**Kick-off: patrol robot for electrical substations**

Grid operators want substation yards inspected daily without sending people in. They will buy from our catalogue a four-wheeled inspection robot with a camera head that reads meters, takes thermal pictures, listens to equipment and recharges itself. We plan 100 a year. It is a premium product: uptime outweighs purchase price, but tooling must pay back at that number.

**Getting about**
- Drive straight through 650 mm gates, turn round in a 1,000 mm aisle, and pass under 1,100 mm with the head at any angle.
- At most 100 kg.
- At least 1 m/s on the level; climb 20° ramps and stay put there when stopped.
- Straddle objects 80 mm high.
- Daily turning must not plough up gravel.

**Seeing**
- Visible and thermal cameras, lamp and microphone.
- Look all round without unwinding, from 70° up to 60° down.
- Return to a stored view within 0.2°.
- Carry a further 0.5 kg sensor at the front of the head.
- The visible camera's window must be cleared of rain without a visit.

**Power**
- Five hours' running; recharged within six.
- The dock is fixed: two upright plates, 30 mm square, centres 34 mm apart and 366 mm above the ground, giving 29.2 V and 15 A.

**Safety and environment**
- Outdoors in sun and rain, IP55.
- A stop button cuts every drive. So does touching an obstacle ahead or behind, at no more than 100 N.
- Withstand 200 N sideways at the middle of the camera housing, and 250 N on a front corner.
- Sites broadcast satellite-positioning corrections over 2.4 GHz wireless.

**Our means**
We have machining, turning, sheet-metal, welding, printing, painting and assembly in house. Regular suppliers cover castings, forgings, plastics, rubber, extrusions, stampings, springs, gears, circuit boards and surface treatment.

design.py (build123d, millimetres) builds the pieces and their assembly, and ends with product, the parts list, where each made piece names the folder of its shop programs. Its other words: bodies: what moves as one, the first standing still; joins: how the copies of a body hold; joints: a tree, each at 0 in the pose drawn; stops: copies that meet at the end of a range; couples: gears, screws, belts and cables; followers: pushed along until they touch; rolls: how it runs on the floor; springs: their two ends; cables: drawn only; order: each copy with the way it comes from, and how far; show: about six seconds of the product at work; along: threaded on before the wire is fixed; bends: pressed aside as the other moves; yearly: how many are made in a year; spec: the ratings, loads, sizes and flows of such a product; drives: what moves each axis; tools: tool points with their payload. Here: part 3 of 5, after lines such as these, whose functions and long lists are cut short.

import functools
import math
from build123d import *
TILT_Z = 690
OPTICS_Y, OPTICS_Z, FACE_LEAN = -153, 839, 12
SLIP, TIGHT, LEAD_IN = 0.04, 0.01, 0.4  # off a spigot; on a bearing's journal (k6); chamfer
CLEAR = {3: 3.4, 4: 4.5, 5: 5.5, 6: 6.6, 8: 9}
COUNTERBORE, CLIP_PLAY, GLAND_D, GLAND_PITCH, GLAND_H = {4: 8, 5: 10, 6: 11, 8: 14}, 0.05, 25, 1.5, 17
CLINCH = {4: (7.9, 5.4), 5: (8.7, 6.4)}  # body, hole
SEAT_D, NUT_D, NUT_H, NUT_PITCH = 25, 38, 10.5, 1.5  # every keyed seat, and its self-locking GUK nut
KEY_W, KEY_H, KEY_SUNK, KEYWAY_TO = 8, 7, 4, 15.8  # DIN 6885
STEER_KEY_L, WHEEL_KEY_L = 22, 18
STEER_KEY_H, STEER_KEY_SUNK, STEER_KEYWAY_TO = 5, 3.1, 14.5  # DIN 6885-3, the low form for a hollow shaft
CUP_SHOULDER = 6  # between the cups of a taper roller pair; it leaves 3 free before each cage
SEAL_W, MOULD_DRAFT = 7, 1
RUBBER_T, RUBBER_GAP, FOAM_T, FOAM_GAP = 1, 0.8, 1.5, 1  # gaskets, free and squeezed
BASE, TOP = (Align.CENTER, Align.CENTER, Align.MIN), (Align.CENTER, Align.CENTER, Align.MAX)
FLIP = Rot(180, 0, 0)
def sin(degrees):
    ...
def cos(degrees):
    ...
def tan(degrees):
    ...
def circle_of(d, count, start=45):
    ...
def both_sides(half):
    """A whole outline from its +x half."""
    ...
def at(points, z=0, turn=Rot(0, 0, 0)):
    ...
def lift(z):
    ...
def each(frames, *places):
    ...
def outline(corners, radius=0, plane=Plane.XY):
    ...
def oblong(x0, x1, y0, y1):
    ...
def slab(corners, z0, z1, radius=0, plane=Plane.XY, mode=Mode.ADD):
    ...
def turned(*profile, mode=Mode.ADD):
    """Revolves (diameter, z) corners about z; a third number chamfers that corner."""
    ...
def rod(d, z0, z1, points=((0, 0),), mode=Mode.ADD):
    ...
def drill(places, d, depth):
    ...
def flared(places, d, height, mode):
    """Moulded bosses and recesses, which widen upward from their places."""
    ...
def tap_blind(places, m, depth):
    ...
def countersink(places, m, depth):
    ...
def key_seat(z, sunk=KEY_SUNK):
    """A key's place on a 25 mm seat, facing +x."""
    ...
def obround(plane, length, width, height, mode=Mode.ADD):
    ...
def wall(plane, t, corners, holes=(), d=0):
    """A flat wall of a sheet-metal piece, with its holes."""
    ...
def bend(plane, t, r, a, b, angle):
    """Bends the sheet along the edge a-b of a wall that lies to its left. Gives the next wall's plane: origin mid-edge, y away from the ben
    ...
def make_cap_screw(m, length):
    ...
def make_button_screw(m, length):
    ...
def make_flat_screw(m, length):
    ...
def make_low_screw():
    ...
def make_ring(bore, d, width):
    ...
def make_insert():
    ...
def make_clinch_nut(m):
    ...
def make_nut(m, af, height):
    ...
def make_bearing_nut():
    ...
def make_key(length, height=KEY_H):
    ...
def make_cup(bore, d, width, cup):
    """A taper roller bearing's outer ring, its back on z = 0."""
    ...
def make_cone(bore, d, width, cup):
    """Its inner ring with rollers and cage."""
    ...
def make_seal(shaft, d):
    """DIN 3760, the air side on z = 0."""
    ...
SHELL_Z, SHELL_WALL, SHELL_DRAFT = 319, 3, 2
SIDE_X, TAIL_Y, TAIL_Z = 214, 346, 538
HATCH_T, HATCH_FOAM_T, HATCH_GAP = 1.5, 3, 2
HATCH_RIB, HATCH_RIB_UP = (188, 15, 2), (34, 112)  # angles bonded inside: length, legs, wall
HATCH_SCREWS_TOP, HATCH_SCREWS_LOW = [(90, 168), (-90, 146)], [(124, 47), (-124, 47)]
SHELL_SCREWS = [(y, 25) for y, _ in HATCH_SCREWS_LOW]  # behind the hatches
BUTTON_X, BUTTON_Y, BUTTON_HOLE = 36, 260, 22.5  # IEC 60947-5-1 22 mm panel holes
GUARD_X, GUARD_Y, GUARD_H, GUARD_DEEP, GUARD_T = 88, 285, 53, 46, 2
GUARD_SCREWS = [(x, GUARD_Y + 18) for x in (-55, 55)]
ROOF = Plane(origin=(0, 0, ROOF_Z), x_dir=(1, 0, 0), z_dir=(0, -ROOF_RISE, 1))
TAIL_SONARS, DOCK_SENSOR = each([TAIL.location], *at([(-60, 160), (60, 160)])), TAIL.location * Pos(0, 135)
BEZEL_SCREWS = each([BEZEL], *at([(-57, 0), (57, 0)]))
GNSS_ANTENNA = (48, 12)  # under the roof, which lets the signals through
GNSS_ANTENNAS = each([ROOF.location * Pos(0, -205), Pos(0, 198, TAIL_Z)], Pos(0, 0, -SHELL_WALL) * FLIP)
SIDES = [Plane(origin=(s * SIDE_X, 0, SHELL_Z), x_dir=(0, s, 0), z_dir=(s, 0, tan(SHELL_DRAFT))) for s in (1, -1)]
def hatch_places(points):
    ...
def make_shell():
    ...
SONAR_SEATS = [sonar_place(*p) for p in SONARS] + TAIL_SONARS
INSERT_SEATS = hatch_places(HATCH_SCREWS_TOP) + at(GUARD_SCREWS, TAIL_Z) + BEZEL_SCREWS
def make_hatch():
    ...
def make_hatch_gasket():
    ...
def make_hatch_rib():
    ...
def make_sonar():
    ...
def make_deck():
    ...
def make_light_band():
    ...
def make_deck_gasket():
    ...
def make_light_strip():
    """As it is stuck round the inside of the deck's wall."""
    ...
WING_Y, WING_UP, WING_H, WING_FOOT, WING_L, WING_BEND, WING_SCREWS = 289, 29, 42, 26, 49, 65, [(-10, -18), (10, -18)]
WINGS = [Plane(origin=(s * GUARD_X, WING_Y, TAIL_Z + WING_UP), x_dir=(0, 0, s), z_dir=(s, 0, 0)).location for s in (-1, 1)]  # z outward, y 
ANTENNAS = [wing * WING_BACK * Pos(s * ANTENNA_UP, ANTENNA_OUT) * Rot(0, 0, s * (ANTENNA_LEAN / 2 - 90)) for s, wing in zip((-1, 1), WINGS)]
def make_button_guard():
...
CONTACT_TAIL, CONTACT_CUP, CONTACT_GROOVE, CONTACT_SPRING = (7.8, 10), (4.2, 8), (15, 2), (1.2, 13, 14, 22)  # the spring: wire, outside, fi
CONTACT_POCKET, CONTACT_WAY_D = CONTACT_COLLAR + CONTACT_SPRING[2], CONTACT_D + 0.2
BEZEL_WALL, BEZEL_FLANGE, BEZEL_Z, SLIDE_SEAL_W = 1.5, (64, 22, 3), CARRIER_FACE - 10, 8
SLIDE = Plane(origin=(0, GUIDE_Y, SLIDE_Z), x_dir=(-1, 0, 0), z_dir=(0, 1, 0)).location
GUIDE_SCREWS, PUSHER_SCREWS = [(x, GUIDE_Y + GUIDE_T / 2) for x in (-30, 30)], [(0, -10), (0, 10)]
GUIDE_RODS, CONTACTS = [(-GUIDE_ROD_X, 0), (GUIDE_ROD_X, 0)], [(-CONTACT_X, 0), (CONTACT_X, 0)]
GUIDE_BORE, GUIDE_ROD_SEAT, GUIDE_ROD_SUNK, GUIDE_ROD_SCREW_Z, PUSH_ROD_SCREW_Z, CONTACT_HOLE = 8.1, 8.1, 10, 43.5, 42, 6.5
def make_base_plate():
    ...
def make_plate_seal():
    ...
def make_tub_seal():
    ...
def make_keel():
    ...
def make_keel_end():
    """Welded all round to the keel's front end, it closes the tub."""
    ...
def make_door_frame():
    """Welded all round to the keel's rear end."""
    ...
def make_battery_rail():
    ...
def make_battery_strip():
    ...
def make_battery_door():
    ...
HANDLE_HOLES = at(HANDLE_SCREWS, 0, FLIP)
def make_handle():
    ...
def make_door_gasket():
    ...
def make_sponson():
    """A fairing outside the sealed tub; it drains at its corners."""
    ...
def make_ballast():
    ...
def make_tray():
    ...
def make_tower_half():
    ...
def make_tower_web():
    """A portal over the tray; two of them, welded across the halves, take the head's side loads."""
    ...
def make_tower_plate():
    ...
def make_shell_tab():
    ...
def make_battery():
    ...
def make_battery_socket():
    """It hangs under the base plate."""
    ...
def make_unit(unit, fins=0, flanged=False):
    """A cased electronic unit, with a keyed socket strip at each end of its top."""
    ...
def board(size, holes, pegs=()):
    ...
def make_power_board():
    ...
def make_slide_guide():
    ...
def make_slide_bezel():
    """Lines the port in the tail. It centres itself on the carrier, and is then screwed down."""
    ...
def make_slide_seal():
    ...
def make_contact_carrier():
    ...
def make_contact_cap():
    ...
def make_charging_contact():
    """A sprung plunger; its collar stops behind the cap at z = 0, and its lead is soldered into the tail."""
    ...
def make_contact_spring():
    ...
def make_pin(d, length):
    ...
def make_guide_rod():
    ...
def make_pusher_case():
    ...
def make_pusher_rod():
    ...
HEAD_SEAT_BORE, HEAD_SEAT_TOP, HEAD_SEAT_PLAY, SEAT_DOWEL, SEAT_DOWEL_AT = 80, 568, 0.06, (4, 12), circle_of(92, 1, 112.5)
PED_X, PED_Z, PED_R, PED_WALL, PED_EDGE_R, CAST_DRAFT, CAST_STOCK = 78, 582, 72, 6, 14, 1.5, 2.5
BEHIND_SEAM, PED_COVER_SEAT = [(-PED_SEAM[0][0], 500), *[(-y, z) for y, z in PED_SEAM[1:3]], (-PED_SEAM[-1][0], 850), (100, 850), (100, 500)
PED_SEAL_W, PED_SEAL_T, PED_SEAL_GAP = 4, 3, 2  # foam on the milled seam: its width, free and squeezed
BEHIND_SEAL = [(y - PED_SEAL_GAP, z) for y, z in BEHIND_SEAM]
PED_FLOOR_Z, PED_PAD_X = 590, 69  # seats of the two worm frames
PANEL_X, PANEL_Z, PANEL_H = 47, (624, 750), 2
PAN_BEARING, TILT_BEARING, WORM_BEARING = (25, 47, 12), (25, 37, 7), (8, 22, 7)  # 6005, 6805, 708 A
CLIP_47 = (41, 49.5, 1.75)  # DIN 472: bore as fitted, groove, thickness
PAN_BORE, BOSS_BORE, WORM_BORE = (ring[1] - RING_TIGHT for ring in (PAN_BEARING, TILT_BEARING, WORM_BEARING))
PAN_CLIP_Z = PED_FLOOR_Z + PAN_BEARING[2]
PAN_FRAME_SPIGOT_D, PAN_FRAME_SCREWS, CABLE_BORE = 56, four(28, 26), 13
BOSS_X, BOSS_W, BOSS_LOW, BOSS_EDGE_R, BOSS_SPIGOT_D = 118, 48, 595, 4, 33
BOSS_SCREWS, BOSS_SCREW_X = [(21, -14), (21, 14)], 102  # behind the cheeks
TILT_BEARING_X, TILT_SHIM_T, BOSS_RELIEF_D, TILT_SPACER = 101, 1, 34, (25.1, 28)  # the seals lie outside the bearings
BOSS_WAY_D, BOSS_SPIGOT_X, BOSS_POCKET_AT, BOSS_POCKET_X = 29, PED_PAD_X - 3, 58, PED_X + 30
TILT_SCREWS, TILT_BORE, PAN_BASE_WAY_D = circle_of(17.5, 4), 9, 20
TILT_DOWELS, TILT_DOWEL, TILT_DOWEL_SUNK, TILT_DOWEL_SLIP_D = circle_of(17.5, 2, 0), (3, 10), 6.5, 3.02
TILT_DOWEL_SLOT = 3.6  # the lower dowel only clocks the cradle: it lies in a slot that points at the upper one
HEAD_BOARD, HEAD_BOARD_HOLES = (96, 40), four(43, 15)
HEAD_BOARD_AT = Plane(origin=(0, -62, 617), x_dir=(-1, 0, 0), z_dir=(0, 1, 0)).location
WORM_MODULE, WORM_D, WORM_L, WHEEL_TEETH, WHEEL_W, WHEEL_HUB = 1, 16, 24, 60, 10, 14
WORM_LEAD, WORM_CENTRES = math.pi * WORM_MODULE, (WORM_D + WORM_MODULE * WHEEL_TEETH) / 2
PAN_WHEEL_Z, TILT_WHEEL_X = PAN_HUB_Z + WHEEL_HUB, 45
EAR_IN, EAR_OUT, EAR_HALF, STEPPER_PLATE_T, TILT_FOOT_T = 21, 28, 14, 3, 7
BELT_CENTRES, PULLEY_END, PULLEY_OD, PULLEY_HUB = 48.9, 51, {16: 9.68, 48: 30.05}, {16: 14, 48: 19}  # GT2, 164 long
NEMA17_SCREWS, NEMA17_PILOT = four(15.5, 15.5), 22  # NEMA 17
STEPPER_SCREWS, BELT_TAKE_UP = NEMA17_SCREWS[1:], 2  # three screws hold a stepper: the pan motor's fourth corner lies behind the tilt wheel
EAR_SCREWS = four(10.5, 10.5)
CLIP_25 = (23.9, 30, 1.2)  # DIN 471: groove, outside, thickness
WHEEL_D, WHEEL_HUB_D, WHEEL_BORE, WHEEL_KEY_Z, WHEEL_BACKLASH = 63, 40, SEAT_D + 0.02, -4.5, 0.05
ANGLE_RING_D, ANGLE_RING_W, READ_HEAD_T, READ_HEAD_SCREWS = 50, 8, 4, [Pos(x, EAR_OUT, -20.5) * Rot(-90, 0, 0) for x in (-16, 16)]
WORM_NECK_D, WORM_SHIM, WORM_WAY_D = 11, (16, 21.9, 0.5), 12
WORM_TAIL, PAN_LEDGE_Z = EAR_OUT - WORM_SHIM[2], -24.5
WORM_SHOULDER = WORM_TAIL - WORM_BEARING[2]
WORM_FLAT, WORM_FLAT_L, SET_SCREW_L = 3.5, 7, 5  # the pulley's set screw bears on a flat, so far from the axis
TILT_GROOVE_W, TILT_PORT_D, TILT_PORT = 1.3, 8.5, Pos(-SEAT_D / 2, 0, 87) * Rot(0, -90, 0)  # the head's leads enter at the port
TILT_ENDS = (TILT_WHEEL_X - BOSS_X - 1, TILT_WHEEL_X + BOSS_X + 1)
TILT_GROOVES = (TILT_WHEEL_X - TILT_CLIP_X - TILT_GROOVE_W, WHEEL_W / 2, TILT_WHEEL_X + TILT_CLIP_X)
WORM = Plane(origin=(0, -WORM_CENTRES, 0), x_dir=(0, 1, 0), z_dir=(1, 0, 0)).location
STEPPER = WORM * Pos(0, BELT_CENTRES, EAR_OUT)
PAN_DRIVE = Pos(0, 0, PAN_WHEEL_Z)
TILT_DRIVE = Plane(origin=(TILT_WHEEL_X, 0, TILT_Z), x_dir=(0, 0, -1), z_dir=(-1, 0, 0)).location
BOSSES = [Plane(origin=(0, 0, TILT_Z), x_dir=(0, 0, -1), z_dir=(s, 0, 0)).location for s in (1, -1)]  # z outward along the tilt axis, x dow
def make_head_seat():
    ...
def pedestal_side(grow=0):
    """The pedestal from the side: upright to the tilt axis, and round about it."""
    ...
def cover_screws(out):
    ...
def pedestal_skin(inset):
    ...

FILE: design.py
def make_pedestal_cover():
    outside, inside, board_screws = pedestal_skin(0), pedestal_skin(COVER_WALL), each([HEAD_BOARD_AT], *at(HEAD_BOARD_HOLES))
    with BuildPart() as cover:
        add(outside)
        with BuildPart():  # the raised panel
            extrude(pedestal_side(PANEL_H), amount=PED_X, both=True)
            extrude(outline(oblong(-PANEL_X, PANEL_X, *PANEL_Z), 8, Plane.XZ.offset(30)), amount=50, taper=MOULD_DRAFT, mode=Mode.INTERSECT)
        with BuildPart(mode=Mode.SUBTRACT):
            add(inside)
            flared(cover_screws(-1), 12.5, 40, Mode.SUBTRACT)
            flared(each(board_screws, FLIP), 6.5, 10, Mode.SUBTRACT)
        with BuildPart(mode=Mode.SUBTRACT):  # the wall stands on the seal, the bosses on the casting
            slab(BEHIND_SEAL, -100, 100, plane=Plane.YZ)
            flared(cover_screws(-1), 9.5, 4, Mode.SUBTRACT)
        slab(BEHIND_SEAM, -100, 100, plane=Plane.YZ, mode=Mode.SUBTRACT)
        drill(cover_screws(40), CLEAR[4], 40)
        flared(cover_screws(PED_COVER_SEAT), 8, 40, Mode.SUBTRACT)
        drill(board_screws, 2.3, 8.6)
    return cover.part


def make_pedestal_seal():
    outside, inside = pedestal_skin(0), pedestal_skin(PED_SEAL_W)
    with BuildPart() as seal:
        slab([(y - PED_SEAL_T, z) for y, z in BEHIND_SEAM], -100, 100, plane=Plane.YZ)
        slab(BEHIND_SEAM, -100, 100, plane=Plane.YZ, mode=Mode.SUBTRACT)
        add(outside, mode=Mode.INTERSECT)
        add(inside, mode=Mode.SUBTRACT)
    return seal.part


def make_head_board():
    return board(HEAD_BOARD, HEAD_BOARD_HOLES)


def worm_ears(z0):
    """The two ears that carry the worm, standing on z0, and the threads for the angle sensor."""
    for s in (1, -1):
        slab(oblong(s * EAR_IN, s * EAR_OUT, -WORM_CENTRES - EAR_HALF, EAR_HALF - WORM_CENTRES), z0, EAR_HALF)
    drill([WORM * Pos(0, 0, EAR_OUT)], WORM_BORE, 2 * EAR_OUT)
    drill(each([WORM], *at(EAR_SCREWS, EAR_OUT)), 3, 2 * EAR_OUT)
    tap_blind(READ_HEAD_SCREWS, 3, 7)


def make_pan_frame():
    floor, top, clip = PED_FLOOR_Z - PAN_WHEEL_Z, -WHEEL_HUB, PAN_CLIP_Z - PAN_WHEEL_Z
    with BuildPart() as frame:
        slab(oblong(-35, 35, -WORM_CENTRES - EAR_HALF, 33), floor, PAN_LEDGE_Z, 5)
        rod(PAN_FRAME_SPIGOT_D - SLIP, PED_Z - PAN_WHEEL_Z, floor)
        slab(oblong(-EAR_OUT, EAR_OUT, -WORM_CENTRES - EAR_HALF, EAR_OUT), floor, top)
        worm_ears(top)
        rod(PAN_BORE, PED_Z - PAN_WHEEL_Z, top, mode=Mode.SUBTRACT)
        rod(CLIP_47[1], clip - CLIP_PLAY, clip + CLIP_47[2] + CLIP_PLAY, mode=Mode.SUBTRACT)
        tap_blind(at(PAN_FRAME_SCREWS, floor, FLIP), 5, 10)
    return frame.part


def make_tilt_frame():
    floor = TILT_WHEEL_X - PED_PAD_X
    with BuildPart() as frame:
        slab(oblong(-EAR_OUT, EAR_OUT, -WORM_CENTRES - EAR_HALF, EAR_OUT), floor, floor + TILT_FOOT_T)
        slab(oblong(-EAR_OUT, EAR_OUT, -WORM_CENTRES - EAR_HALF, EAR_HALF - WORM_CENTRES), floor, -EAR_HALF)
        worm_ears(floor)
        rod(BOSS_SPIGOT_D, floor, 0, mode=Mode.SUBTRACT)
        rod(5, floor, 0, BOSS_SCREWS, Mode.SUBTRACT)
    return frame.part


def make_tilt_boss():
    long, seat = TILT_Z - BOSS_LOW + BOSS_W / 2, TILT_BEARING_X
    with BuildPart() as boss:
        obround(Plane.XY.offset(PED_X).shift_origin(((long - BOSS_W) / 2, 0, PED_X)), long, BOSS_W, BOSS_X - PED_X)
        fillet(boss.edges().group_by(Axis.Z)[-1], BOSS_EDGE_R)
        rod(BOSS_SPIGOT_D - SLIP, BOSS_SPIGOT_X, PED_X)
        turned((0, 0), (BOSS_WAY_D, 0), (BOSS_WAY_D, seat - 1), (BOSS_RELIEF_D, seat - 1), (BOSS_RELIEF_D, seat), (BOSS_BORE, seat), (BOSS_BORE, BOSS_X), (0, BOSS_X), mode=Mode.SUBTRACT)
        obround(Plane.XY.offset(PED_X).shift_origin((BOSS_POCKET_AT, 0, PED_X)), 60, 34, BOSS_POCKET_X - PED_X, Mode.SUBTRACT)
        rod(CLEAR[5], PED_X, BOSS_X, BOSS_SCREWS, Mode.SUBTRACT)
        rod(COUNTERBORE[5], BOSS_SCREW_X, BOSS_X, BOSS_SCREWS, Mode.SUBTRACT)
    return boss.part


def make_tilt_shaft():
    """Along the tilt drive's z, from the worm wheel's middle."""
    near, far = TILT_ENDS
    with BuildPart() as shaft:
        turned((TILT_BORE, near), (SEAT_D, near, 0.5), (SEAT_D, far, 0.5), (TILT_BORE, far))
        for z in TILT_GROOVES:
            turned((CLIP_25[0], z), (30, z), (30, z + TILT_GROOVE_W), (CLIP_25[0], z + TILT_GROOVE_W), mode=Mode.SUBTRACT)
        obround(key_seat(WHEEL_KEY_Z), WHEEL_KEY_L, KEY_W, KEY_H, Mode.SUBTRACT)
        drill([TILT_PORT], TILT_PORT_D, SEAT_D / 2)
        tap_blind(at(TILT_SCREWS, far) + at(TILT_SCREWS, near, FLIP), 4, 8)
        drill(at(TILT_DOWELS, far) + at(TILT_DOWELS, near, FLIP), TILT_DOWEL[0], TILT_DOWEL_SUNK + 1)
    return shaft.part


def make_worm():
    tip, root, shoulder = WORM_D / 2 + WORM_MODULE, WORM_D / 2 - 1.25 * WORM_MODULE, WORM_SHOULDER
    end = lambda z: [(0, z), (WORM_BEARING[0], z, 0.5), (WORM_BEARING[0], shoulder), (WORM_NECK_D, shoulder), (WORM_NECK_D, WORM_L / 2), (2 * tip, WORM_L / 2)]
    gap = lambda r: WORM_LEAD / 4 + (r - WORM_D / 2) * tan(20)
    groove = sweep(outline([(root, -gap(root)), (tip + 0.2, -gap(tip + 0.2)), (tip + 0.2, gap(tip + 0.2)), (root, gap(root))], plane=Plane.XZ), Helix(WORM_LEAD, WORM_LEAD, WORM_D / 2), is_frenet=True)
    with BuildPart() as worm:
        turned(*[(d, -z, *edge) for d, z, *edge in end(WORM_TAIL)], *reversed(end(PULLEY_END)))
        slab(oblong(-tip, -WORM_FLAT, -tip, tip), PULLEY_END - WORM_FLAT_L, PULLEY_END, mode=Mode.SUBTRACT)
        for turn in range(-5, 5):
            add(groove.transformed(offset=(0, 0, turn * WORM_LEAD)), mode=Mode.SUBTRACT, clean=False)
    return worm.part


def worm_gap(z):
    """The gap that the worm's thread rolls out of the wheel in the plane z, as a hob would."""
    pitch, advance = WORM_CENTRES - WORM_D / 2, WORM_LEAD / (2 * math.pi)

    def flank(side, r):
        up = math.sqrt(r ** 2 - z ** 2)
        x = side * (WORM_LEAD / 4 + WHEEL_BACKLASH / 2 - (r - WORM_D / 2) * tan(20)) + advance * math.atan2(z, up)
        touch = (WORM_D / 2 - up) / (-side * tan(20) * up / r - advance * z / r ** 2)
        return Vector(touch, up - WORM_CENTRES, z).rotate(Axis.Z, math.degrees((x - touch) / pitch))

    low, high = math.hypot(WORM_CENTRES - WHEEL_D / 2 - 0.1, z), WORM_D / 2 + 1.2 * WORM_MODULE
    left, right = ([flank(side, low + (high - low) * k / 4) for k in range(5)] for side in (-1, 1))
    return Wire([Edge.make_spline(left), Edge.make_line(left[-1], right[-1]), Edge.make_spline(right[::-1]), Edge.make_line(right[0], left[0])])


def make_worm_wheel():
    """Throated, so that it wraps the worm."""
    gap = Solid.make_loft([worm_gap(k * (WHEEL_W / 2 + 0.1) / 3) for k in range(-3, 4)])
    with BuildPart() as wheel:
        rod(WHEEL_D, -WHEEL_W / 2, WHEEL_W / 2)
        Torus(WORM_CENTRES, WORM_D / 2 - WORM_MODULE, mode=Mode.SUBTRACT)
        rod(WHEEL_HUB_D, -WHEEL_HUB, 0)
        keyed_bore(WHEEL_BORE, KEY_W, KEYWAY_TO, -WHEEL_HUB, WHEEL_W / 2)
        with PolarLocations(0, WHEEL_TEETH, start_angle=180 / WHEEL_TEETH):
            add(gap, mode=Mode.SUBTRACT, clean=False)
    return wheel.part


def make_read_head():
    """It reads the ring on the worm wheel's hub."""
    with BuildPart() as sensor:
        slab(oblong(-20, 20, EAR_OUT, EAR_OUT + READ_HEAD_T), -24, -7.5, 1)
        slab(oblong(-8, 8, ANGLE_RING_D / 2 + 0.4, EAR_OUT), 0.5 - WHEEL_HUB, -7.5)
        drill(each(READ_HEAD_SCREWS, lift(READ_HEAD_T)), CLEAR[3], READ_HEAD_T)
    return sensor.part


def make_tilt_spacer():
    """From the worm wheel's hub to the left bearing."""
    return make_ring(*TILT_SPACER, TILT_BEARING_X - TILT_WHEEL_X - WHEEL_HUB)


def make_stepper_plate():
    t = STEPPER_PLATE_T
    with BuildPart() as plate:
        slab(both_sides([(16, -EAR_HALF - 2), (16, 16), (21, 27), (21, BELT_CENTRES + 22)]), 0, t, 3)
        rod(WORM_WAY_D, 0, t, mode=Mode.SUBTRACT)
        rod(CLEAR[3], 0, t, EAR_SCREWS, Mode.SUBTRACT)
        for d, points in ((NEMA17_PILOT + 1, [(0, 0)]), (CLEAR[3], STEPPER_SCREWS)):  # slots to tension the belt
            for x, y in points:
                obround(Plane(origin=(x, y + BELT_CENTRES, 0), x_dir=(0, 1, 0), z_dir=(0, 0, 1)), d + BELT_TAKE_UP, d, t, Mode.SUBTRACT)
    return plate.part


def make_worm_cap():
    half = EAR_HALF + 1.5
    with BuildPart() as cap:
        slab(oblong(-half, half, -half, half), 0, STEPPER_PLATE_T, 4)
        rod(CLEAR[3], 0, STEPPER_PLATE_T, EAR_SCREWS, Mode.SUBTRACT)
    return cap.part


def make_stepper():
    with BuildPart() as motor:
        stepper_stack(42.3, 4.5, -40, 0)
        rod(NEMA17_PILOT, 0, 2)
        rod(32, -53, -40)  # encoder
        rod(5.1, -12, 2, mode=Mode.SUBTRACT)
        drill(at(NEMA17_SCREWS), 3, 4.5)
    return motor.part


def make_stepper_shaft():
    with BuildPart() as shaft:
        rod(5, -11.9, 24)
        slab(oblong(2, 3, -3, 3), 9, 24, mode=Mode.SUBTRACT)
    return shaft.part


def make_pulley(teeth, bore):
    """The hub's end is z = 0, the teeth lie below it."""
    d, hub = PULLEY_OD[teeth], PULLEY_HUB[teeth]
    with BuildPart() as pulley:
        rod(d, -15, -8)
        rod(1.2, -15, -8, circle_of(d - 0.3, teeth, 180 / teeth), Mode.SUBTRACT)
        for z in (-16, -8):
            rod(round(d + 4), z, z + 1)
        rod(hub, -7, 0)
        rod(bore + 0.02, -16, 0, mode=Mode.SUBTRACT)
        drill([Pos(hub / 2, 0, -3.5) * Rot(0, 90, 0)], 3, hub / 2)
    return pulley.part


def make_belt():
    with BuildPart() as belt:
        for grow, mode in ((0.7, Mode.ADD), (0, Mode.SUBTRACT)):
            big, small = PULLEY_OD[48] / 2 + grow, PULLEY_OD[16] / 2 + grow
            lean = math.degrees(math.asin((big - small) / BELT_CENTRES))
            a, b = (big * cos(lean), big * sin(lean)), (small * cos(lean), BELT_CENTRES + small * sin(lean))
            with BuildSketch():
                with BuildLine():
                    Line(a, b)
                    ThreePointArc(b, (0, BELT_CENTRES + small), (-b[0], b[1]))
                    Line((-b[0], b[1]), (-a[0], a[1]))
                    ThreePointArc((-a[0], a[1]), (0, -big), a)
                make_face()
            extrude(amount=3, both=True, mode=mode)
    return belt.part


# ---- cradle, cheeks and camera housing
CRADLE_X, CRADLE_T, CRADLE_R, CRADLE_HALF, CRADLE_LIP = BOSS_X + 1, 4, 5, 48, 68
CAMERA_X, CAMERA_Z, SEAM_Z, LID_Z, CAMERA_REAR, CAMERA_WALL, CAMERA_FLOOR = 108, 778, 885, 914, 146, 4.5, 6
CAMERA_STEP = [(68, CAMERA_Z), (96, 806)]  # the underside rises behind the cradle
CHEEK_IN, CHEEK_OUT, CHEEK_TIP_R, CHEEK_SCREW_UP = 81, 133, 28, 62
CHEEK_TOP = [(72, 110), (48, 152), (-68, 112)]  # y, and height above the tilt axis
CHEEK_BEVEL = 8
LID_SCREWS, LID_SCREW_Z = [(x, y) for x in (-96, 96) for y in (-72, 120)], 889
LID_LOW, LID_WALL = SEAM_Z + FOAM_GAP, 3
LID_CORNER_R, LID_ROOT_R = LID_WALL / 2, 1  # behind the lip, and round the screws' wells
LID_WASHER, LID_PLUG, LID_PLUG_Z = (4.1, 7.2, 1), (9.2, 6), 906.5  # a bonded washer seals each screw, and a plug keeps its well dry
LID_LIP_Z, LID_LIP_T, LID_BOSS, LID_INSERT = 901, 2, (14, 3.1), (3, 4, 4)  # three screws behind the hood draw the lid's lip onto the face gasket
HOOD_X, HOOD_LOW, HOOD_TOP, HOOD_R, HOOD_PROUD, HOOD_WINDOW = 112.5, 773.5, 918.5, 17, 17, (99.5, 786, 896)
HOOD_START, HOOD_DRAFT, HOOD_SCREW_Y, HOOD_SEAM = 70, 0.6, 118, 0.4
HOOD_REAR = Plane(origin=(0, -79, HOOD_LOW), z_dir=(0, -cos(9), -sin(9)))
HOOD_SCREWS = [Pos(s * (HOOD_X + 0.05 - (HOOD_SCREW_Y - HOOD_START) * tan(HOOD_DRAFT)), -HOOD_SCREW_Y, 876) * Rot(0, s * 90, 0) for s in (1, -1)]
FACE = Plane(origin=(0, OPTICS_Y, OPTICS_Z), x_dir=(1, 0, 0), z_dir=(0, -cos(FACE_LEAN), -sin(FACE_LEAN)))
FACE_T, FACE_SIZE, FACE_SCREWS = 5, (214, -58, 75), [(x, y) for x in (-94, 94) for y in (-44, 37)]
FACE_SEAT, BROW_SCREWS = FACE_T + RUBBER_GAP, [(-70, 67), (0, 67), (70, 67)]
BROW_SEATS = each([FACE.location], *at(BROW_SCREWS, -FACE_SEAT))
LENS_X, LENS_Y, LENS_D, LAMP_UP, LAMP_D, WINDOW_T = 53, -139, 62, 30, 42, 3
WIPER_AT, WIPER_UP, WIPER_T, WIPER_SCREWS = (11, -39), 6, 0.6, [(-10, 0), (10, 0)]
BLADE_L, BLADE_AT, BLADE_PIN_UP, WIPER_TIP_UP = 72, Pos(-70, 4), 6, 9
WIPER_BEND, WIPER_R, WIPER_FREE = 15, 2.5, 5  # the arm is a leaf spring; it presses the blade's middle with 1.5 N
WINDOWS, WINDOW_LEDGE = [(LENS_D, [(-LENS_X, 0), (LENS_X, 0)]), (LAMP_D, [(0, LAMP_UP)])], 3
WIPER_HOLE_D, WIPER_SEAL_D = 6.2, 8.5  # O-ring 6 x 1.5
WIPER_PRESS = 0.2  # the lip bends so far on the glass
LAMP_AT, LAMP_SEAT = Pos(FACE.from_local_coords((0, LAMP_UP, -FACE_T))) * Rot(90, 0, 0), (40, 2, 7)  # a wedge sets the lamp parallel to the cameras
SWITCH, SWITCH_AT = ((48, 50, 18), [(0, -30), (0, 30)]), Pos(0, 22, CAMERA_Z + CAMERA_FLOOR)

WIPER = FACE.location * Pos(*WIPER_AT)
SLED_SCREWS, SLED_Z, SLED_T, CAMERA_SCREWS = [(0, -33), (0, 33)], OPTICS_Z - 30, 3, [(0, -84), (0, -112)]
LEAD_PORT, LEAD_PORT_D, MICROPHONE_AT, BREATHER_AT, CAMERA_BODIES = (0, 803), 12, (0, 120), (50, 120), (100, 80)
LEAD_PORTS = [Pos(s * CAMERA_X, *LEAD_PORT) * Rot(0, s * 90, 0) for s in (1, -1)]


def make_cradle():
    """One of two halves; each goes onto the dowels in its end of the tilt shaft."""
    t, r, boss = CRADLE_T, CRADLE_R, BOSSES[0] * lift(CRADLE_X + CRADLE_T)
    top, half, drop = Plane.XY.offset(CAMERA_Z - t), CRADLE_X - r, CAMERA_Z - t - r - TILT_Z
    side = [(1, CRADLE_LIP), (CHEEK_IN - 2, CRADLE_LIP), (CHEEK_IN - 2, CRADLE_HALF), (half, CRADLE_HALF)]
    with BuildPart() as cradle:
        wall(top, t, [*side, *[(x, -y) for x, y in side[::-1]]], [(LENS_X, y) for _, y in SLED_SCREWS], CLINCH[5][1])
        arm = bend(top, t, r, (half, -CRADLE_HALF), (half, CRADLE_HALF), -90)
        teardrop(18, (drop - 2, CRADLE_HALF), drop, 0, t, 0, Plane(arm.location * Pos(0, drop) * Rot(0, 0, -90)))
        for d, points in ((CLEAR[4], TILT_SCREWS), (TILT_DOWEL_SLIP_D, TILT_DOWELS[1:]), (TILT_BORE, [(0, 0)]), (4, [(-CHEEK_SCREW_UP, 0)])):
            drill(each([boss], *at(points)), d, t)
        obround(Plane(boss * Pos(*TILT_DOWELS[0])), TILT_DOWEL_SLOT, TILT_DOWEL_SLIP_D, -t, Mode.SUBTRACT)
    return cradle.part


def make_grommet(hole, length):
    """Its membrane grips a 3 mm lead."""
    with BuildPart() as grommet:
        turned((3, -length), (hole + 0.3, -length, 0.4), (hole + 0.3, 0), (hole + 0.8, 0), (hole + 0.8, 0.8), (hole - 2, 0.8, 0.7), (hole - 2, 1 - length), (3, 1 - length))
    return grommet.part


def cheek_section(x, inset):
    (ry, rz), (fy, fz) = tangent_to(CHEEK_TIP_R, CHEEK_TOP[0][::-1])[::-1], tangent_to(CHEEK_TIP_R, (CHEEK_TOP[2][1], -CHEEK_TOP[2][0]))[::-1]
    with BuildSketch(Plane.YZ.offset(x).shift_origin((x, 0, TILT_Z)), mode=Mode.PRIVATE) as section:
        with BuildLine():
            Polyline((ry, rz), *CHEEK_TOP, (-fy, fz))
            ThreePointArc((-fy, fz), (0, -CHEEK_TIP_R), (ry, rz))
        make_face()
        fillet(section.vertices().filter_by(lambda v: v.Y > 0), CHEEK_BEVEL + 4)
        if inset:
            offset(amount=-inset)
    return section.sketch


def make_left_cheek():
    with BuildPart() as cheek:
        for inset, mode in ((0, Mode.ADD), (COVER_WALL, Mode.SUBTRACT)):
            with BuildPart(mode=mode) as body:
                extrude(cheek_section(CHEEK_IN, inset), amount=CHEEK_OUT - inset - CHEEK_IN, dir=(1, 0, 0))
                chamfer(body.faces().sort_by(Axis.X)[-1].edges(), CHEEK_BEVEL - 0.6 * inset)
        slab(oblong(0, CRADLE_X, -100, 100), 0, TILT_Z + BOSS_W / 2 + 1.5, mode=Mode.SUBTRACT)  # the tilt boss swings here
        slab(oblong(0, CAMERA_X, -100, 100), CAMERA_Z - 0.5, LID_Z, mode=Mode.SUBTRACT)
        screw = BOSSES[0] * Pos(-CHEEK_SCREW_UP, 0, CHEEK_OUT)
        with Locations(screw):
            Cylinder(6.5, CHEEK_OUT - CRADLE_X - CRADLE_T, align=TOP)
        drill([screw], 8, 4)
        drill([screw], CLEAR[4], 12)
    return cheek.part


def make_right_cheek():
    left = make_left_cheek()
    with BuildPart() as cheek:
        mirror(left, about=Plane.YZ)
    return cheek.part


def face_y(z, behind):
    return OPTICS_Y + behind / cos(FACE_LEAN) - (z - OPTICS_Z) * tan(FACE_LEAN)


def camera_body(inset, floor, front, top):
    """The housing's tub, which opens upward with draft; its front lies so far behind the face."""
    (y0, z0), (y1, z1), rear = *CAMERA_STEP, lambda z: CAMERA_REAR - inset - (SEAM_Z - z) * tan(CAST_DRAFT)
    with BuildPart(mode=Mode.PRIVATE) as body:
        with BuildSketch(Plane.YZ) as side:
            Polygon((-200, z0 + floor), (y0 - inset / 2, z0 + floor), (y1 - inset / 2, z1 + inset), (rear(z1), z1 + inset), (rear(top), top), (-200, top), align=None)
            fillet(side.vertices().filter_by(lambda v: v.X > 0 and v.Y < top - 1), 16 - inset)
        extrude(amount=CAMERA_X + 10, both=True)
        for s in (1, -1):
            split(bisect_by=Plane(origin=(s * (CAMERA_X - inset), 0, SEAM_Z), z_dir=(-s, 0, tan(CAST_DRAFT))))
        fillet(body.edges().filter_by(lambda e: abs(e.center().X) > 50 and e.center().Y > -199 and e.center().Z < top - 1), 13 - inset)
        split(bisect_by=FACE.offset(-front), keep=Keep.BOTTOM)
    return body.part


@functools.cache
def camera_casting():
    top = SEAM_Z + CAST_STOCK
    outside, inside = camera_body(0, 0, FACE_SEAT - CAST_STOCK, top), camera_body(CAMERA_WALL, CAMERA_FLOOR, FACE_SEAT + 7, top + 5)
    with BuildPart() as casting:
        add(outside)
        for s in (1, -1):  # the raised panel over each cheek
            with BuildPart():
                slab([(-57, 813), (54, 850), (56, top), (-60, top)], s * 100, s * 115, plane=Plane.YZ)
                split(bisect_by=Plane(origin=(s * (CAMERA_X + 2.5), 0, SEAM_Z), z_dir=(-s, 0, tan(CAST_DRAFT))))
        with BuildPart(mode=Mode.SUBTRACT):
            add(inside)
            for x, y in LID_SCREWS:
                with Locations((x + math.copysign(2.5, x), y, top + 6)):
                    Cone(11, 8, top + 6 - CAMERA_Z, align=TOP, mode=Mode.SUBTRACT)
        slab(both_sides([(84, CAMERA_Z + 8), (88, top + 20)]), 120, 200, 6, Plane.XZ, Mode.SUBTRACT)  # the front opening
    return casting.part


def make_camera_housing():
    casting = camera_casting()
    with BuildPart() as housing:
        add(casting)
        split(bisect_by=Plane.XY.offset(SEAM_Z), keep=Keep.BOTTOM)
        split(bisect_by=FACE.offset(-FACE_SEAT), keep=Keep.BOTTOM)
        tap_blind(at(LID_SCREWS, SEAM_Z), 4, 11)
        for places, d, depth in CAMERA_HOLES:
            drill(places, d, depth)
    return housing.part


CAMERA_HOLES = [([FACE.location * p for p in at(FACE_SCREWS, -FACE_SEAT)], 4, 10), (HOOD_SCREWS, 3, 11),
                ([Pos(x, y, CAMERA_Z) * FLIP for x in (-LENS_X, LENS_X) for _, y in SLED_SCREWS], CLEAR[6], 8), (each(under(SWITCH, SWITCH_AT), lift(-CAMERA_FLOOR) * FLIP), 4, 8),
                (LEAD_PORTS, LEAD_PORT_D, 9), (at([MICROPHONE_AT, BREATHER_AT], CAMERA_STEP[1][1], FLIP), 10, 7)]


def lid_plan(inset, front):
    """Square at the front, and round at the two rear corners."""
    with BuildSketch(mode=Mode.PRIVATE) as plan:
        Polygon(*oblong(inset - CAMERA_X, CAMERA_X - inset, front, CAMERA_REAR - inset), align=None)
        fillet(plan.vertices().group_by(Axis.Y)[-1], 15 - inset)
    return plan.sketch


def lid_body(inset):
    with BuildPart(mode=Mode.PRIVATE) as body:
        extrude(Pos(0, 0, LID_LOW) * lid_plan(inset, -220), amount=LID_Z - inset - LID_LOW, taper=MOULD_DRAFT)
        fillet(body.edges().group_by(Axis.Z)[-1].filter_by(lambda e: e.center().Y > -199), 13 - inset)
    return body.part


@functools.cache
def lid_moulding():
    outside, inside, front, (wide, deep) = lid_body(0), lid_body(LID_WALL), face_y(LID_LIP_Z, FACE_SEAT), LID_BOSS
    with BuildPart() as lid:
        add(outside)
        with BuildPart(mode=Mode.SUBTRACT) as room:
            add(inside)
            pad = both_sides([(wide / 2 + 1, front + LID_LIP_T), (wide / 2 - 2, front + deep)])
            plan = [(-CAMERA_X, front + LID_LIP_T), (-CAMERA_X, -230), (CAMERA_X, -230), (CAMERA_X, front + LID_LIP_T), *[(x + dx, y) for x, _ in BROW_SCREWS[::-1] for dx, y in pad]]
            extrude(outline(plan, 4, Plane.XY.offset(LID_LIP_Z)), amount=LID_Z - LID_LOW, dir=(0, sin(MOULD_DRAFT), cos(MOULD_DRAFT)), both=True, mode=Mode.SUBTRACT)
            fillet(room.edges(Select.NEW).filter_by(lambda e: e.center().Z > LID_LOW + 1), LID_CORNER_R)
            add(inside.split(Plane.XY.offset(LID_LIP_Z), Keep.BOTTOM))
            flared(at(LID_SCREWS, LID_LOW), 11.5, 30, Mode.SUBTRACT)
            fillet(room.edges(Select.NEW).filter_by(lambda e: e.center().Z > LID_LIP_Z), LID_ROOT_R)
        split(bisect_by=FACE.offset(-FACE_SEAT), keep=Keep.BOTTOM)
        flared(at(LID_SCREWS, SEAM_Z), 9.5, FOAM_GAP, Mode.ADD)  # the bosses stop on the casting
        rod(CLEAR[4], SEAM_Z, LID_Z, LID_SCREWS, Mode.SUBTRACT)
        flared(at(LID_SCREWS, LID_SCREW_Z), 8, 30, Mode.SUBTRACT)
    return lid.part


def make_lid():
    moulding = lid_moulding()
    with BuildPart() as lid:
        add(moulding)
        drill(BROW_SEATS, LID_INSERT[1], LID_INSERT[2] + 1)
    return lid.part


def make_lid_insert():
    m, d, long = LID_INSERT
    with BuildPart() as insert:
        turned(*oblong(m, d, -long, 0))
    return insert.part


def make_lid_gasket():
    with BuildPart() as gasket:
        extrude(lid_plan(0, face_y(SEAM_Z, FACE_T + RUBBER_T)), amount=FOAM_T)
        extrude(lid_plan(CAMERA_WALL, -200), amount=FOAM_T, mode=Mode.SUBTRACT)
    return gasket.part


def hood_body(inset):
    with BuildPart(mode=Mode.PRIVATE) as body:
        extrude(outline(oblong(inset - HOOD_X, HOOD_X - inset, HOOD_LOW + inset, HOOD_TOP - inset), HOOD_R - inset, Plane.XZ.offset(HOOD_START)), amount=160, taper=HOOD_DRAFT)
        split(bisect_by=FACE.offset(HOOD_PROUD - inset), keep=Keep.BOTTOM)
        chamfer(body.faces().sort_by(Axis.Y)[0].edges(), 4 - 0.6 * inset)
    return body.part


def hood_window(grow):
    half, low, high = HOOD_WINDOW
    with BuildPart(mode=Mode.PRIVATE) as window:
        extrude(outline(oblong(-half - grow, half + grow, low - grow, high + grow), 9 + grow, Plane.XZ.offset(130)), amount=70, taper=-MOULD_DRAFT)
        split(bisect_by=FACE.offset(0.3))
    return window.part


@functools.cache
def hood_moulding():
    outside, inside, under, window, collar = hood_body(0), hood_body(LID_WALL), hood_body(HOOD_SEAM), hood_window(0), hood_window(2)
    with BuildPart() as hood:
        add(outside)
        add(inside - collar, mode=Mode.SUBTRACT)
        add(window, mode=Mode.SUBTRACT)
        with BuildPart(mode=Mode.SUBTRACT):  # the lid's seam runs on as a groove
            slab(oblong(-200, 200, -200, 0), SEAM_Z, LID_LOW)
            add(under, mode=Mode.SUBTRACT)
        split(bisect_by=HOOD_REAR)
    return hood.part


def make_hood():
    moulding = hood_moulding()
    with BuildPart() as hood:
        add(moulding)
        countersink(HOOD_SCREWS, 3, 5)
    return hood.part


def make_face_plate():
    w, low, high = FACE_SIZE
    with BuildPart() as plate:
        slab(oblong(-w / 2, w / 2, low, high), -FACE_T, 0, 12)
        for d, points in WINDOWS:
            rod(d, -WINDOW_T, 0, points, Mode.SUBTRACT)
            rod(d - 2 * WINDOW_LEDGE, -FACE_T, 0, points, Mode.SUBTRACT)
        rod(WIPER_HOLE_D, -FACE_T, 0, [WIPER_AT], Mode.SUBTRACT)
        rod(WIPER_SEAL_D, -FACE_T, 2 - FACE_T, [WIPER_AT], Mode.SUBTRACT)
        countersink(at(FACE_SCREWS), 4, FACE_T)
        countersink([Pos(*WIPER_AT) * p for p in at(WIPER_SCREWS)] + at(BROW_SCREWS), 3, FACE_T)
    return plate.part


def make_face_gasket():
    w, low, high = FACE_SIZE
    with BuildPart() as gasket:
        slab(oblong(-w / 2, w / 2, low, high), 0, RUBBER_T, 12)
        slab(oblong(-86, 86, low + 4, high - 6), 0, RUBBER_T, 6, mode=Mode.SUBTRACT)
        rod(9, 0, RUBBER_T, BROW_SCREWS)
        rod(CLEAR[4], 0, RUBBER_T, FACE_SCREWS, Mode.SUBTRACT)
        rod(CLEAR[3], 0, RUBBER_T, BROW_SCREWS, Mode.SUBTRACT)
    return gasket.part


def make_disc(d, t):
    with BuildPart() as disc:
        rod(d, 0, t)
    return disc.part


def make_o_ring(bore):
    with BuildPart() as ring:
        Torus(bore / 2 + 0.75, 0.75)
    return ring.part


def make_camera_sled():
    t, r, floor = SLED_T, 4, CAMERA_Z + CAMERA_FLOOR
    foot = Plane.XY.offset(floor)
    with BuildPart() as sled:
        wall(foot, t, oblong(-22, 22, -44, 46), SLED_SCREWS, CLEAR[5])
        riser = bend(foot, t, r, (-22, -44), (22, -44), 45)
        run = (SLED_Z - floor - t - (2 * r + t) * (1 - cos(45))) / sin(45)
        wall(riser, t, oblong(-22, 22, 0, run))
        wall(bend(riser, t, r, (22, run), (-22, run), -45), t, oblong(-22, 22, 0, 50))
        drill(at(CAMERA_SCREWS, SLED_Z), CLEAR[4], t)
    return sled.part


def make_camera(body, lens):
    """A camera block with its lens barrel; z runs forward from the lens's front."""
    with BuildPart() as camera:
        slab(oblong(-26, 26, -30, 30), -body, -16, 3)
        turned((0, -16), (lens, -16), (lens, 0, 1), (lens - 6, 0), (lens - 10, -4), (lens - 18, -4), (lens / 3, -2.5), (0, -2))
        drill([Pos(0, -30, LENS_Y - y) * Rot(90, 0, 0) for _, y in CAMERA_SCREWS], 4, 8)
    return camera.part


def make_lamp():
    with BuildPart() as lamp:
        turned((0, -26), (30, -26), (40, -14), (40, 0), (34, 0), (10, -13), (8, -10), (0, -9))
    return lamp.part


def make_lamp_seat():
    d, t, long = LAMP_SEAT
    with BuildPart() as seat:
        turned(*oblong(d - 2 * t, d, -long, long))
        split(bisect_by=Plane.XY.rotated((FACE_LEAN, 0, 0)), keep=Keep.BOTTOM)
    return seat.part


def make_wiper_motor():
    with BuildPart() as motor:
        turned((6.1, 0), (28, 0, 0.5), (28, -32), (27, -32), (27, -70, 1), (0, -70), (0, -8), (6.1, -8))
        drill(at(WIPER_SCREWS), 3, 6)
    return motor.part


def make_wiper_shaft():
    end = WIPER_UP + WIPER_T - 0.2
    with BuildPart() as shaft:
        rod(6, -FACE_T - 7.9, end)
        for s in (1, -1):
            slab(oblong(-4, 4, s * 2.3, s * 4), WIPER_UP, end, mode=Mode.SUBTRACT)
        rod(3, end - 7, end, mode=Mode.SUBTRACT)
    return shaft.part


def make_wiper_arm():
    t, r, angle, root, half = WIPER_T, WIPER_R, WIPER_BEND, 9, 5
    ramp = (WIPER_TIP_UP - WIPER_UP - (2 * r + t) * (1 - cos(angle))) / sin(angle)
    tip, aside = -BLADE_AT.position.X + 5 - root - (2 * r + t) * sin(angle) - ramp * cos(angle), BLADE_AT.position.Y
    with BuildPart() as arm:
        wall(Plane.XY, t, oblong(-root, 0, -half, half))
        rod(14, 0, t)
        with BuildPart(mode=Mode.SUBTRACT):  # two flats drive it
            rod(6.2, 0, t)
            slab(oblong(-4, 4, -2.4, 2.4), 0, t, mode=Mode.INTERSECT)
        step = bend(Plane.XY, t, r, (-root, half), (-root, -half), angle)
        wall(step, t, oblong(-half, half, 0, ramp))
        wall(bend(step, t, r, (half, ramp), (-half, ramp), -angle), t, [(-half, 0), (half, 0), (aside + 2, tip - 11), (aside + 2, tip), (aside - 2, tip), (aside - 2, tip - 11)])
    return arm.part


def make_wiper_blade():
    with BuildPart() as blade:
        slab(both_sides([(0.3, -WIPER_PRESS), (1, 2.5), (2.5, 3), (2.5, 3.5)]), -BLADE_L / 2, BLADE_L / 2, plane=Plane.YZ)
    return blade.part


def make_blade_back():
    with BuildPart() as back:
        slab(oblong(-BLADE_L / 2, BLADE_L / 2, -3, 3), 3.5, 4.5, 1)
        slab(both_sides([(BLADE_L / 2 - 2, 4.5), (3, BLADE_PIN_UP + 1.8)]), -1, 1, plane=Plane.XZ)
        drill([Pos(0, -1, BLADE_PIN_UP) * Rot(90, 0, 0)], 1.6, 2)
    return back.part


def make_blade_clip():
    """The blade rocks on its pin."""
    with BuildPart() as clip:
        slab(oblong(-5, 5, -3, 3), BLADE_PIN_UP - 1.1, WIPER_TIP_UP + WIPER_T + 0.8)
        slab(oblong(-5, 5, -1.1, 1.1), 0, WIPER_TIP_UP - 0.8, mode=Mode.SUBTRACT)
        slab(oblong(-5, 5, -2, 2), WIPER_TIP_UP, WIPER_TIP_UP + WIPER_T, mode=Mode.SUBTRACT)
        with Locations(lift(BLADE_PIN_UP) * Rot(90, 0, 0)):
            Cylinder(0.75, 6)
    return clip.part


# ---- where the copies stand
WHEEL_TURNS = [12, 20, 30, 20]
AXLES = [corner * ON_AXLE for corner in CORNERS]
WHEELS = [axle * Rot(0, 0, turn) for axle, turn in zip(AXLES, WHEEL_TURNS)]
STEER_MOTORS = [steer * Pos(GEAR_CENTRES, 0) for steer in STEERS]
PINIONS = [motor * Rot(0, 0, (180 + sx * sy * STEER_SKEW * GEAR_TEETH) / PINION_TEETH) for motor, (sx, sy) in zip(STEER_MOTORS, CORNER_SIGNS)]
ENDS = [Rot(0, 0, 0), Rot(0, 0, 180)]
DRIVES = [PAN_DRIVE, TILT_DRIVE]
BIG_PULLEYS = [drive * WORM * Pos(0, 0, PULLEY_END) * Rot(0, 0, 180) for drive in DRIVES]
SMALL_PULLEYS = [drive * STEPPER * Pos(0, 0, PULLEY_END - EAR_OUT) * Rot(0, 0, 180) for drive in DRIVES]
WORM_ENDS = [drive * WORM * end * Pos(0, 0, WORM_TAIL) for drive in DRIVES for end in (ENDS[0], FLIP)]
STOP_BUTTON, STATUS_LAMP = Pos(-BUTTON_X, BUTTON_Y, TAIL_Z), Pos(BUTTON_X, BUTTON_Y, TAIL_Z)
SLEDS = [Pos(-LENS_X, 0), Pos(LENS_X, 0)]
LENS = Pos(0, LENS_Y, OPTICS_Z) * Rot(90, 0, 0)
CONTACT_SEATS = each([SLIDE], *at(CONTACTS, CARRIER_FACE))
BUMP_SWITCHES = each(BRACKETS, BUMP_SWITCH)
UPRIGHT = Rot(90, 0, 0)


def copies(piece, places):
    return [place * piece for place in places]


if __name__ == "__main__":
    hub_bearings = each(AXLES, lift(HUB_WAIST_Z) * FLIP, lift(HUB_WAIST_Z + CUP_SHOULDER))
    steer_bearings = each(STEERS, lift(STEER_WAIST_Z) * FLIP, lift(STEER_WAIST_Z + CUP_SHOULDER))
    pan_bearings = [lift(PED_FLOOR_Z), lift(PAN_CLIP_Z + CLIP_47[2])]
    tilt_bearings = each(BOSSES, lift(TILT_BEARING_X))
    worm_bearings = each(WORM_ENDS, lift(-WORM_BEARING[2]))
    assembly = Compound(children=[
        lift(0) * make_base_plate(),  # Base plate-1
        lift(0) * make_plate_seal(),  # Plate seal-1
        *copies(make_tub_seal(), ENDS),  # Tub seal
        lift(0) * make_keel(),  # Keel-1
        Pos(0, -KEEL_Y) * UPRIGHT * make_keel_end(),  # Keel end-1
        ENDS[1] * Pos(0, -KEEL_Y) * UPRIGHT * make_door_frame(),  # Door frame-1
        *copies(make_battery_rail(), RAILS),  # Battery rail
        *copies(make_battery_strip(), at([(-BATTERY_STRIP_X, RAIL_Y), (BATTERY_STRIP_X, RAIL_Y)], BELLY_Z + SHEET_T)),  # Battery strip
        *copies(make_sponson(), ENDS[::-1]),  # Sponson
        *copies(make_ballast(), ENDS[::-1]),  # Ballast
        *copies(make_button_screw(6, 12), each(ENDS[::-1], *at(BALLAST_SCREWS, BELLY_Z, FLIP))),  # Ballast screw
        *copies(make_cap_screw(5, 10), at(KEEL_SCREWS, PLATE_Z - SHEET_T, FLIP)),  # Keel screw
        BATTERY_AT * make_battery(),  # Battery-1
        SOCKET_AT * make_battery_socket(),  # Battery socket-1
        *copies(make_button_screw(4, 16), SOCKET_SCREWS),  # Socket screw
        *copies(make_button_screw(6, 12), each([DOOR_AT], *at(BATTERY_SCREWS, DOOR_T))),  # Battery screw
        DOOR_AT * make_battery_door(),  # Battery door-1
        DOOR_AT * lift(DOOR_T) * make_handle(),  # Door handle-1
        *copies(make_flat_screw(5, 12), each([DOOR_AT], *HANDLE_HOLES)),  # Handle screw
        DOOR_AT * lift(-HATCH_FOAM_T) * make_door_gasket(),  # Door gasket-1
        *copies(make_ring(5.3, 10, HATCH_GAP), each([DOOR_AT], *at(DOOR_SCREWS, -HATCH_GAP))),  # Door spacer
        *copies(make_clinch_nut(5), each([DOOR_AT], *at(DOOR_SCREWS, -HATCH_GAP - KEEL_END_T, FLIP))),  # Door nut
        *copies(make_button_screw(5, 12), each([DOOR_AT], *at(DOOR_SCREWS, DOOR_T))),  # Door screw
        *copies(make_unit(WHEEL_DRIVER, 5, flanged=True), WHEEL_DRIVERS),  # Wheel driver
        *copies(make_unit(STEER_DRIVER, 5, flanged=True), STEER_DRIVERS),  # Steering driver
        COMPUTER_AT * make_unit(COMPUTER, 14),  # Computer-1
        RADIO_AT * make_unit(RADIO),  # Radio-1
        INERTIAL_AT * make_unit(INERTIAL_UNIT),  # Inertial unit-1
        CONTACTOR_AT * make_unit(CONTACTOR),  # Contactor-1
        RELAY_AT * make_unit(SAFETY_RELAY),  # Safety relay-1
        *copies(make_button_screw(4, 16), each(PLATE_UNIT_SCREWS, lift(-PLATE_T) * FLIP)),  # Unit screw
        *copies(make_cap_screw(4, 10), each(DRIVER_SCREWS, lift(FLANGE_T))),  # Driver screw
        *copies(make_button_screw(4, 10), each(under(COMPUTER, COMPUTER_AT), lift(-SHEET_T) * FLIP)),  # Computer screw
        lift(0) * make_tray(),  # Tray-1
        *copies(make_cap_screw(5, 8), at(TRAY_SCREWS, PLATE_TOP + SHEET_T)),  # Tray screw
        *copies(make_ring(3, 4.2, 10), each([POWER_BOARD_AT], *at(POWER_BOARD_HOLES, -10))),  # Standoff
        POWER_BOARD_AT * make_power_board(),  # Power board-1
        *copies(make_cap_screw(3, 8), each([POWER_BOARD_AT], *at(POWER_BOARD_HOLES, BOARD_T))),  # Power board screw
        *copies(make_tower_half(), ENDS),  # Tower half
        *copies(make_tower_web(), each(ENDS, Pos(0, -TOWER_Y) * UPRIGHT)),  # Tower web
        lift(TOWER_Z) * make_tower_plate(),  # Tower plate-1
        lift(0) * make_head_seat(),  # Head seat-1
        *copies(make_cap_screw(6, 20), at(HEAD_SEAT_SCREWS, TOWER_Z, FLIP)),  # Head seat screw
        *copies(make_pin(*SEAT_DOWEL), at(SEAT_DOWEL_AT, HEAD_SEAT_TOP - 9)),  # Head seat dowel
        *copies(make_cap_screw(6, 10), at(TOWER_SCREWS, PLATE_TOP + TOWER_T)),  # Tower screw

        SLIDE * make_slide_guide(),  # Slide guide-1
        *copies(make_flat_screw(6, 25), at(GUIDE_SCREWS, PLATE_Z, FLIP)),  # Guide screw
        SLIDE * make_pusher_case(),  # Push rod case-1
        SLIDE * make_pusher_rod(),  # Push rod-1
        *copies(make_cap_screw(3, 40), each([SLIDE], *at(PUSHER_SCREWS, GUIDE_T))),  # Push rod screw
        SLIDE * lift(CARRIER_Z) * make_contact_carrier(),  # Contact carrier-1
        SLIDE * lift(CARRIER_Z + PUSH_ROD_SCREW_Z) * make_cap_screw(5, 50),  # Contact carrier screw-1
        *copies(make_guide_rod(), each([SLIDE], *at(GUIDE_RODS, CARRIER_Z + GUIDE_ROD_SUNK))),  # Guide rod
        *copies(make_cap_screw(4, 40), each([SLIDE], *at(GUIDE_RODS, CARRIER_Z + GUIDE_ROD_SCREW_Z))),  # Guide rod screw
        *copies(make_charging_contact(), CONTACT_SEATS),  # Charging contact
        *copies(make_o_ring(CONTACT_GROOVE[0]), each(CONTACT_SEATS, lift(-CONTACT_COLLAR / 2))),  # Contact seal
        *copies(make_contact_spring(), each(CONTACT_SEATS, lift(-CONTACT_POCKET))),  # Contact spring
        SLIDE * lift(CARRIER_FACE) * make_contact_cap(),  # Contact cap-1
        *copies(make_flat_screw(3, 12), each([SLIDE], *at(CAP_SCREWS, CARRIER_FACE + CAP_T))),  # Contact cap screw

        *copies(make_steer_housing(), STEERS),  # Steering housing
        *copies(make_flat_screw(8, 20), each(STEERS, *at(HOUSING_SCREWS, PLATE_Z, FLIP))),  # Housing screw
        *copies(make_pin(DOWEL_D, 16), each(STEERS, *at(HOUSING_DOWELS, PLATE_TOP - 6), *at(HOUSING_DOWELS, MOTOR_PLATE_Z - 10))),  # Housing dowel
        *copies(make_cup(*STEER_BEARING), steer_bearings),  # Steering bearing cup
        *copies(make_cone(*STEER_BEARING), steer_bearings),  # Steering bearing cone
        *copies(make_seal(STEER_LAND_D, STEER_BEARING[1]), each(STEERS, lift(PLATE_Z))),  # Steering seal
        *copies(make_steer_spindle(), CORNERS),  # Steering spindle
        *copies(make_lead_plug(), each(CORNERS, lift(LEAD_PLUG_Z))),  # Lead plug
        *copies(make_key(STEER_KEY_L, STEER_KEY_H), each(CORNERS, key_seat(STEER_KEY_Z, STEER_KEY_SUNK).location)),  # Steering key
        *copies(make_steer_gear(), each(CORNERS, lift(GEAR_Z))),  # Steering gear
        *copies(make_bearing_nut(), each(STEERS, lift(GEAR_Z + GEAR_L))),  # Steering nut
        *copies(make_steer_motor_plate(), each(STEERS, lift(MOTOR_PLATE_Z))),  # Motor plate
        *copies(make_cap_screw(5, 16), each(STEERS, *at(MOTOR_PLATE_SCREWS, STEER_MOTOR_Z))),  # Motor plate screw
        *copies(make_steer_motor(), each(STEER_MOTORS, lift(STEER_MOTOR_Z))),  # Steering motor
        *copies(make_flat_screw(4, 12), each(STEER_MOTORS, *at(NEMA23_SCREWS, MOTOR_PLATE_Z, FLIP))),  # Steering motor screw

        *copies(make_steer_shaft(), each(PINIONS, lift(STEER_MOTOR_Z))),  # Steering motor shaft
        *copies(make_steer_pinion(), each(PINIONS, lift(GEAR_Z + GEAR_W) * FLIP)),  # Steering pinion
        *copies(make_ring(4.3, 20, 1.5), each(PINIONS, lift(PINION_Z - 1.5))),  # Pinion washer
        *copies(make_cap_screw(4, 10), each(PINIONS, lift(PINION_Z - 1.5) * FLIP)),  # Pinion screw
        *copies(make_steer_encoder(), each(STEERS, lift(STEER_MOTOR_Z))),  # Steering encoder
        *copies(make_encoder_magnet(), each(STEERS, lift(STEER_MOTOR_Z + MAGNET_UP))),  # Encoder magnet
        *copies(make_cap_screw(3, 6), each(STEERS, *at(ENCODER_SCREWS, STEER_MOTOR_Z + 2))),  # Encoder screw

        *copies(make_leg_arm(), CORNERS),  # Leg arm
        *copies(make_pin(*STOP_PIN), each(CORNERS, Pos(-STOP_R, 0, STOP_PIN_Z))),  # Stop pin
        *copies(make_cap_screw(5, 14), each(CORNERS, *at(SPINDLE_SCREWS, SPINDLE_SCREW_Z, FLIP))),  # Spindle screw
        *copies(make_lead_guard(), each(CORNERS, lift(ARM_Z - LEAD_GUARD_T))),  # Lead guard
        *copies(make_button_screw(3, 8), each(CORNERS, *at(LEAD_GUARD_SCREWS, ARM_Z - LEAD_GUARD_T, FLIP))),  # Lead guard screw
        *copies(make_cap_screw(8, 20), each(CORNERS, *at(ARM_SCREWS, ARM_SCREW_Z))),  # Leg screw
        *copies(make_leg(), AXLES),  # Leg
        *copies(make_drive_case(), each(AXLES, lift(DRIVE_Z))),  # Wheel motor
        *copies(make_cap_screw(5, 14), each(AXLES, *at(DRIVE_SCREWS, LEG_OUT - 2))),  # Wheel motor screw
        *copies(make_drive_shaft(), each(WHEELS, lift(DRIVE_Z))),  # Wheel motor shaft
        *copies(make_drive_cover(), AXLES),  # Drive cover
        *copies(make_release_plug(), each(AXLES, *at([RELEASE_AT], COVER_END, FLIP))),  # Brake release plug
        *copies(make_button_screw(4, 10), each(AXLES, *leg_edges(COVER_SCREW_OUT))),  # Drive cover screw
        *copies(make_hub_carrier(), AXLES),  # Hub carrier
        *copies(make_cap_screw(5, 25), each(AXLES, *at(CARRIER_SCREWS, CARRIER_FLANGE_Z))),  # Hub carrier screw
        *copies(make_cup(*HUB_BEARING), hub_bearings),  # Hub bearing cup
        *copies(make_cone(*HUB_BEARING), hub_bearings),  # Hub bearing cone
        *copies(make_seal(SEAL_LAND_D, HUB_BEARING[1]), each(AXLES, lift(HUB_SEAL_Z + SEAL_W) * FLIP)),  # Hub seal
        *copies(make_axle(), WHEELS),  # Axle
        *copies(make_bearing_nut(), each(WHEELS, lift(HUB_NUT_Z) * FLIP)),  # Axle nut
        *copies(make_rim(), WHEELS),  # Rim
        *copies(make_tyre(), WHEELS),  # Tyre
        *copies(make_cap_screw(6, 16), each(WHEELS, *at(RIM_SCREWS, RIM_SCREW_Z))),  # Rim screw

        lift(0) * make_shell(),  # Shell-1
        lift(0) * make_slide_bezel(),  # Slide bezel-1
        SLIDE * lift(BEZEL_Z) * make_slide_seal(),  # Slide seal-1
        *copies(make_button_screw(4, 8), each(BEZEL_SCREWS, lift(BEZEL_FLANGE[2]))),  # Bezel screw
        *copies(make_shell_tab(), TABS),  # Shell tab
        *copies(make_clinch_nut(4), each(TABS, *TAB_NUTS)),  # Tab nut
        *copies(make_low_screw(), hatch_places(SHELL_SCREWS)),  # Shell screw
        *copies(make_cap_screw(4, 10), each(TABS, *at(TAB_SCREWS, PLATE_TOP + SHEET_T))),  # Tab screw
        *copies(make_hatch(), [SIDES[0].location * lift(HATCH_GAP), SIDES[1].location * lift(HATCH_GAP + HATCH_T) * Rot(0, 180, 0)]),  # Hatch
        *copies(make_hatch_rib(), each(hatch_places([(0, up) for up in HATCH_RIB_UP]), lift(HATCH_GAP) * Rot(0, 180, 0))),  # Hatch rib
        *copies(make_hatch_gasket(), each(hatch_places([(0, 0)]), lift(HATCH_GAP - HATCH_FOAM_T))),  # Hatch gasket
        *copies(make_ring(4.3, 10, HATCH_GAP), hatch_places(HATCH_SCREWS_TOP + HATCH_SCREWS_LOW)),  # Hatch spacer
        *copies(make_button_screw(4, 12), each(hatch_places(HATCH_SCREWS_TOP + HATCH_SCREWS_LOW), lift(HATCH_GAP + HATCH_T))),  # Hatch screw
        *copies(make_insert(), INSERT_SEATS),  # Shell insert
        *copies(make_sonar(), each(SONAR_SEATS, lift(0.1))),  # Ultrasonic sensor
        DOCK_SENSOR * lift(0.1) * make_sonar(),  # Dock sensor-1
        *copies(make_disc(*GNSS_ANTENNA), GNSS_ANTENNAS),  # GNSS antenna
        ROOF.location * make_deck_gasket(),  # Deck gasket-1
        lift(0) * make_deck(),  # Deck-1
        lift(0) * make_light_band(),  # Light band-1
        lift(0) * make_light_strip(),  # Light strip-1
        lift(0) * make_button_guard(),  # Button guard-1
        *copies(make_button_screw(4, 8), at(GUARD_SCREWS, TAIL_Z + GUARD_T)),  # Guard screw
        *copies(make_antenna_bracket(), WINGS),  # Antenna bracket
        *copies(make_clinch_nut(4), each(WINGS, *at(WING_SCREWS, -GUARD_T, FLIP))),  # Guard nut
        *copies(make_button_screw(4, 8), each(WINGS, *at(WING_SCREWS, GUARD_T))),  # Antenna bracket screw
        *copies(make_antenna(), ANTENNAS),  # Antenna
        *copies(make_nut(6, 10, 5.2), each(ANTENNAS, lift(-GUARD_T) * FLIP)),  # Antenna nut
        STOP_BUTTON * make_button_body(),  # Stop button body-1
        STOP_BUTTON * make_button_head(),  # Stop button head-1
        STOP_BUTTON * make_contact_block(),  # Stop button contacts-1
        STATUS_LAMP * make_button_body(),  # Status lamp body-1
        STATUS_LAMP * make_lamp_dome(),  # Status lamp dome-1
        Pos(0, BUTTON_Y, TAIL_Z - SHELL_WALL) * FLIP * make_button_plate(),  # Backing plate-1
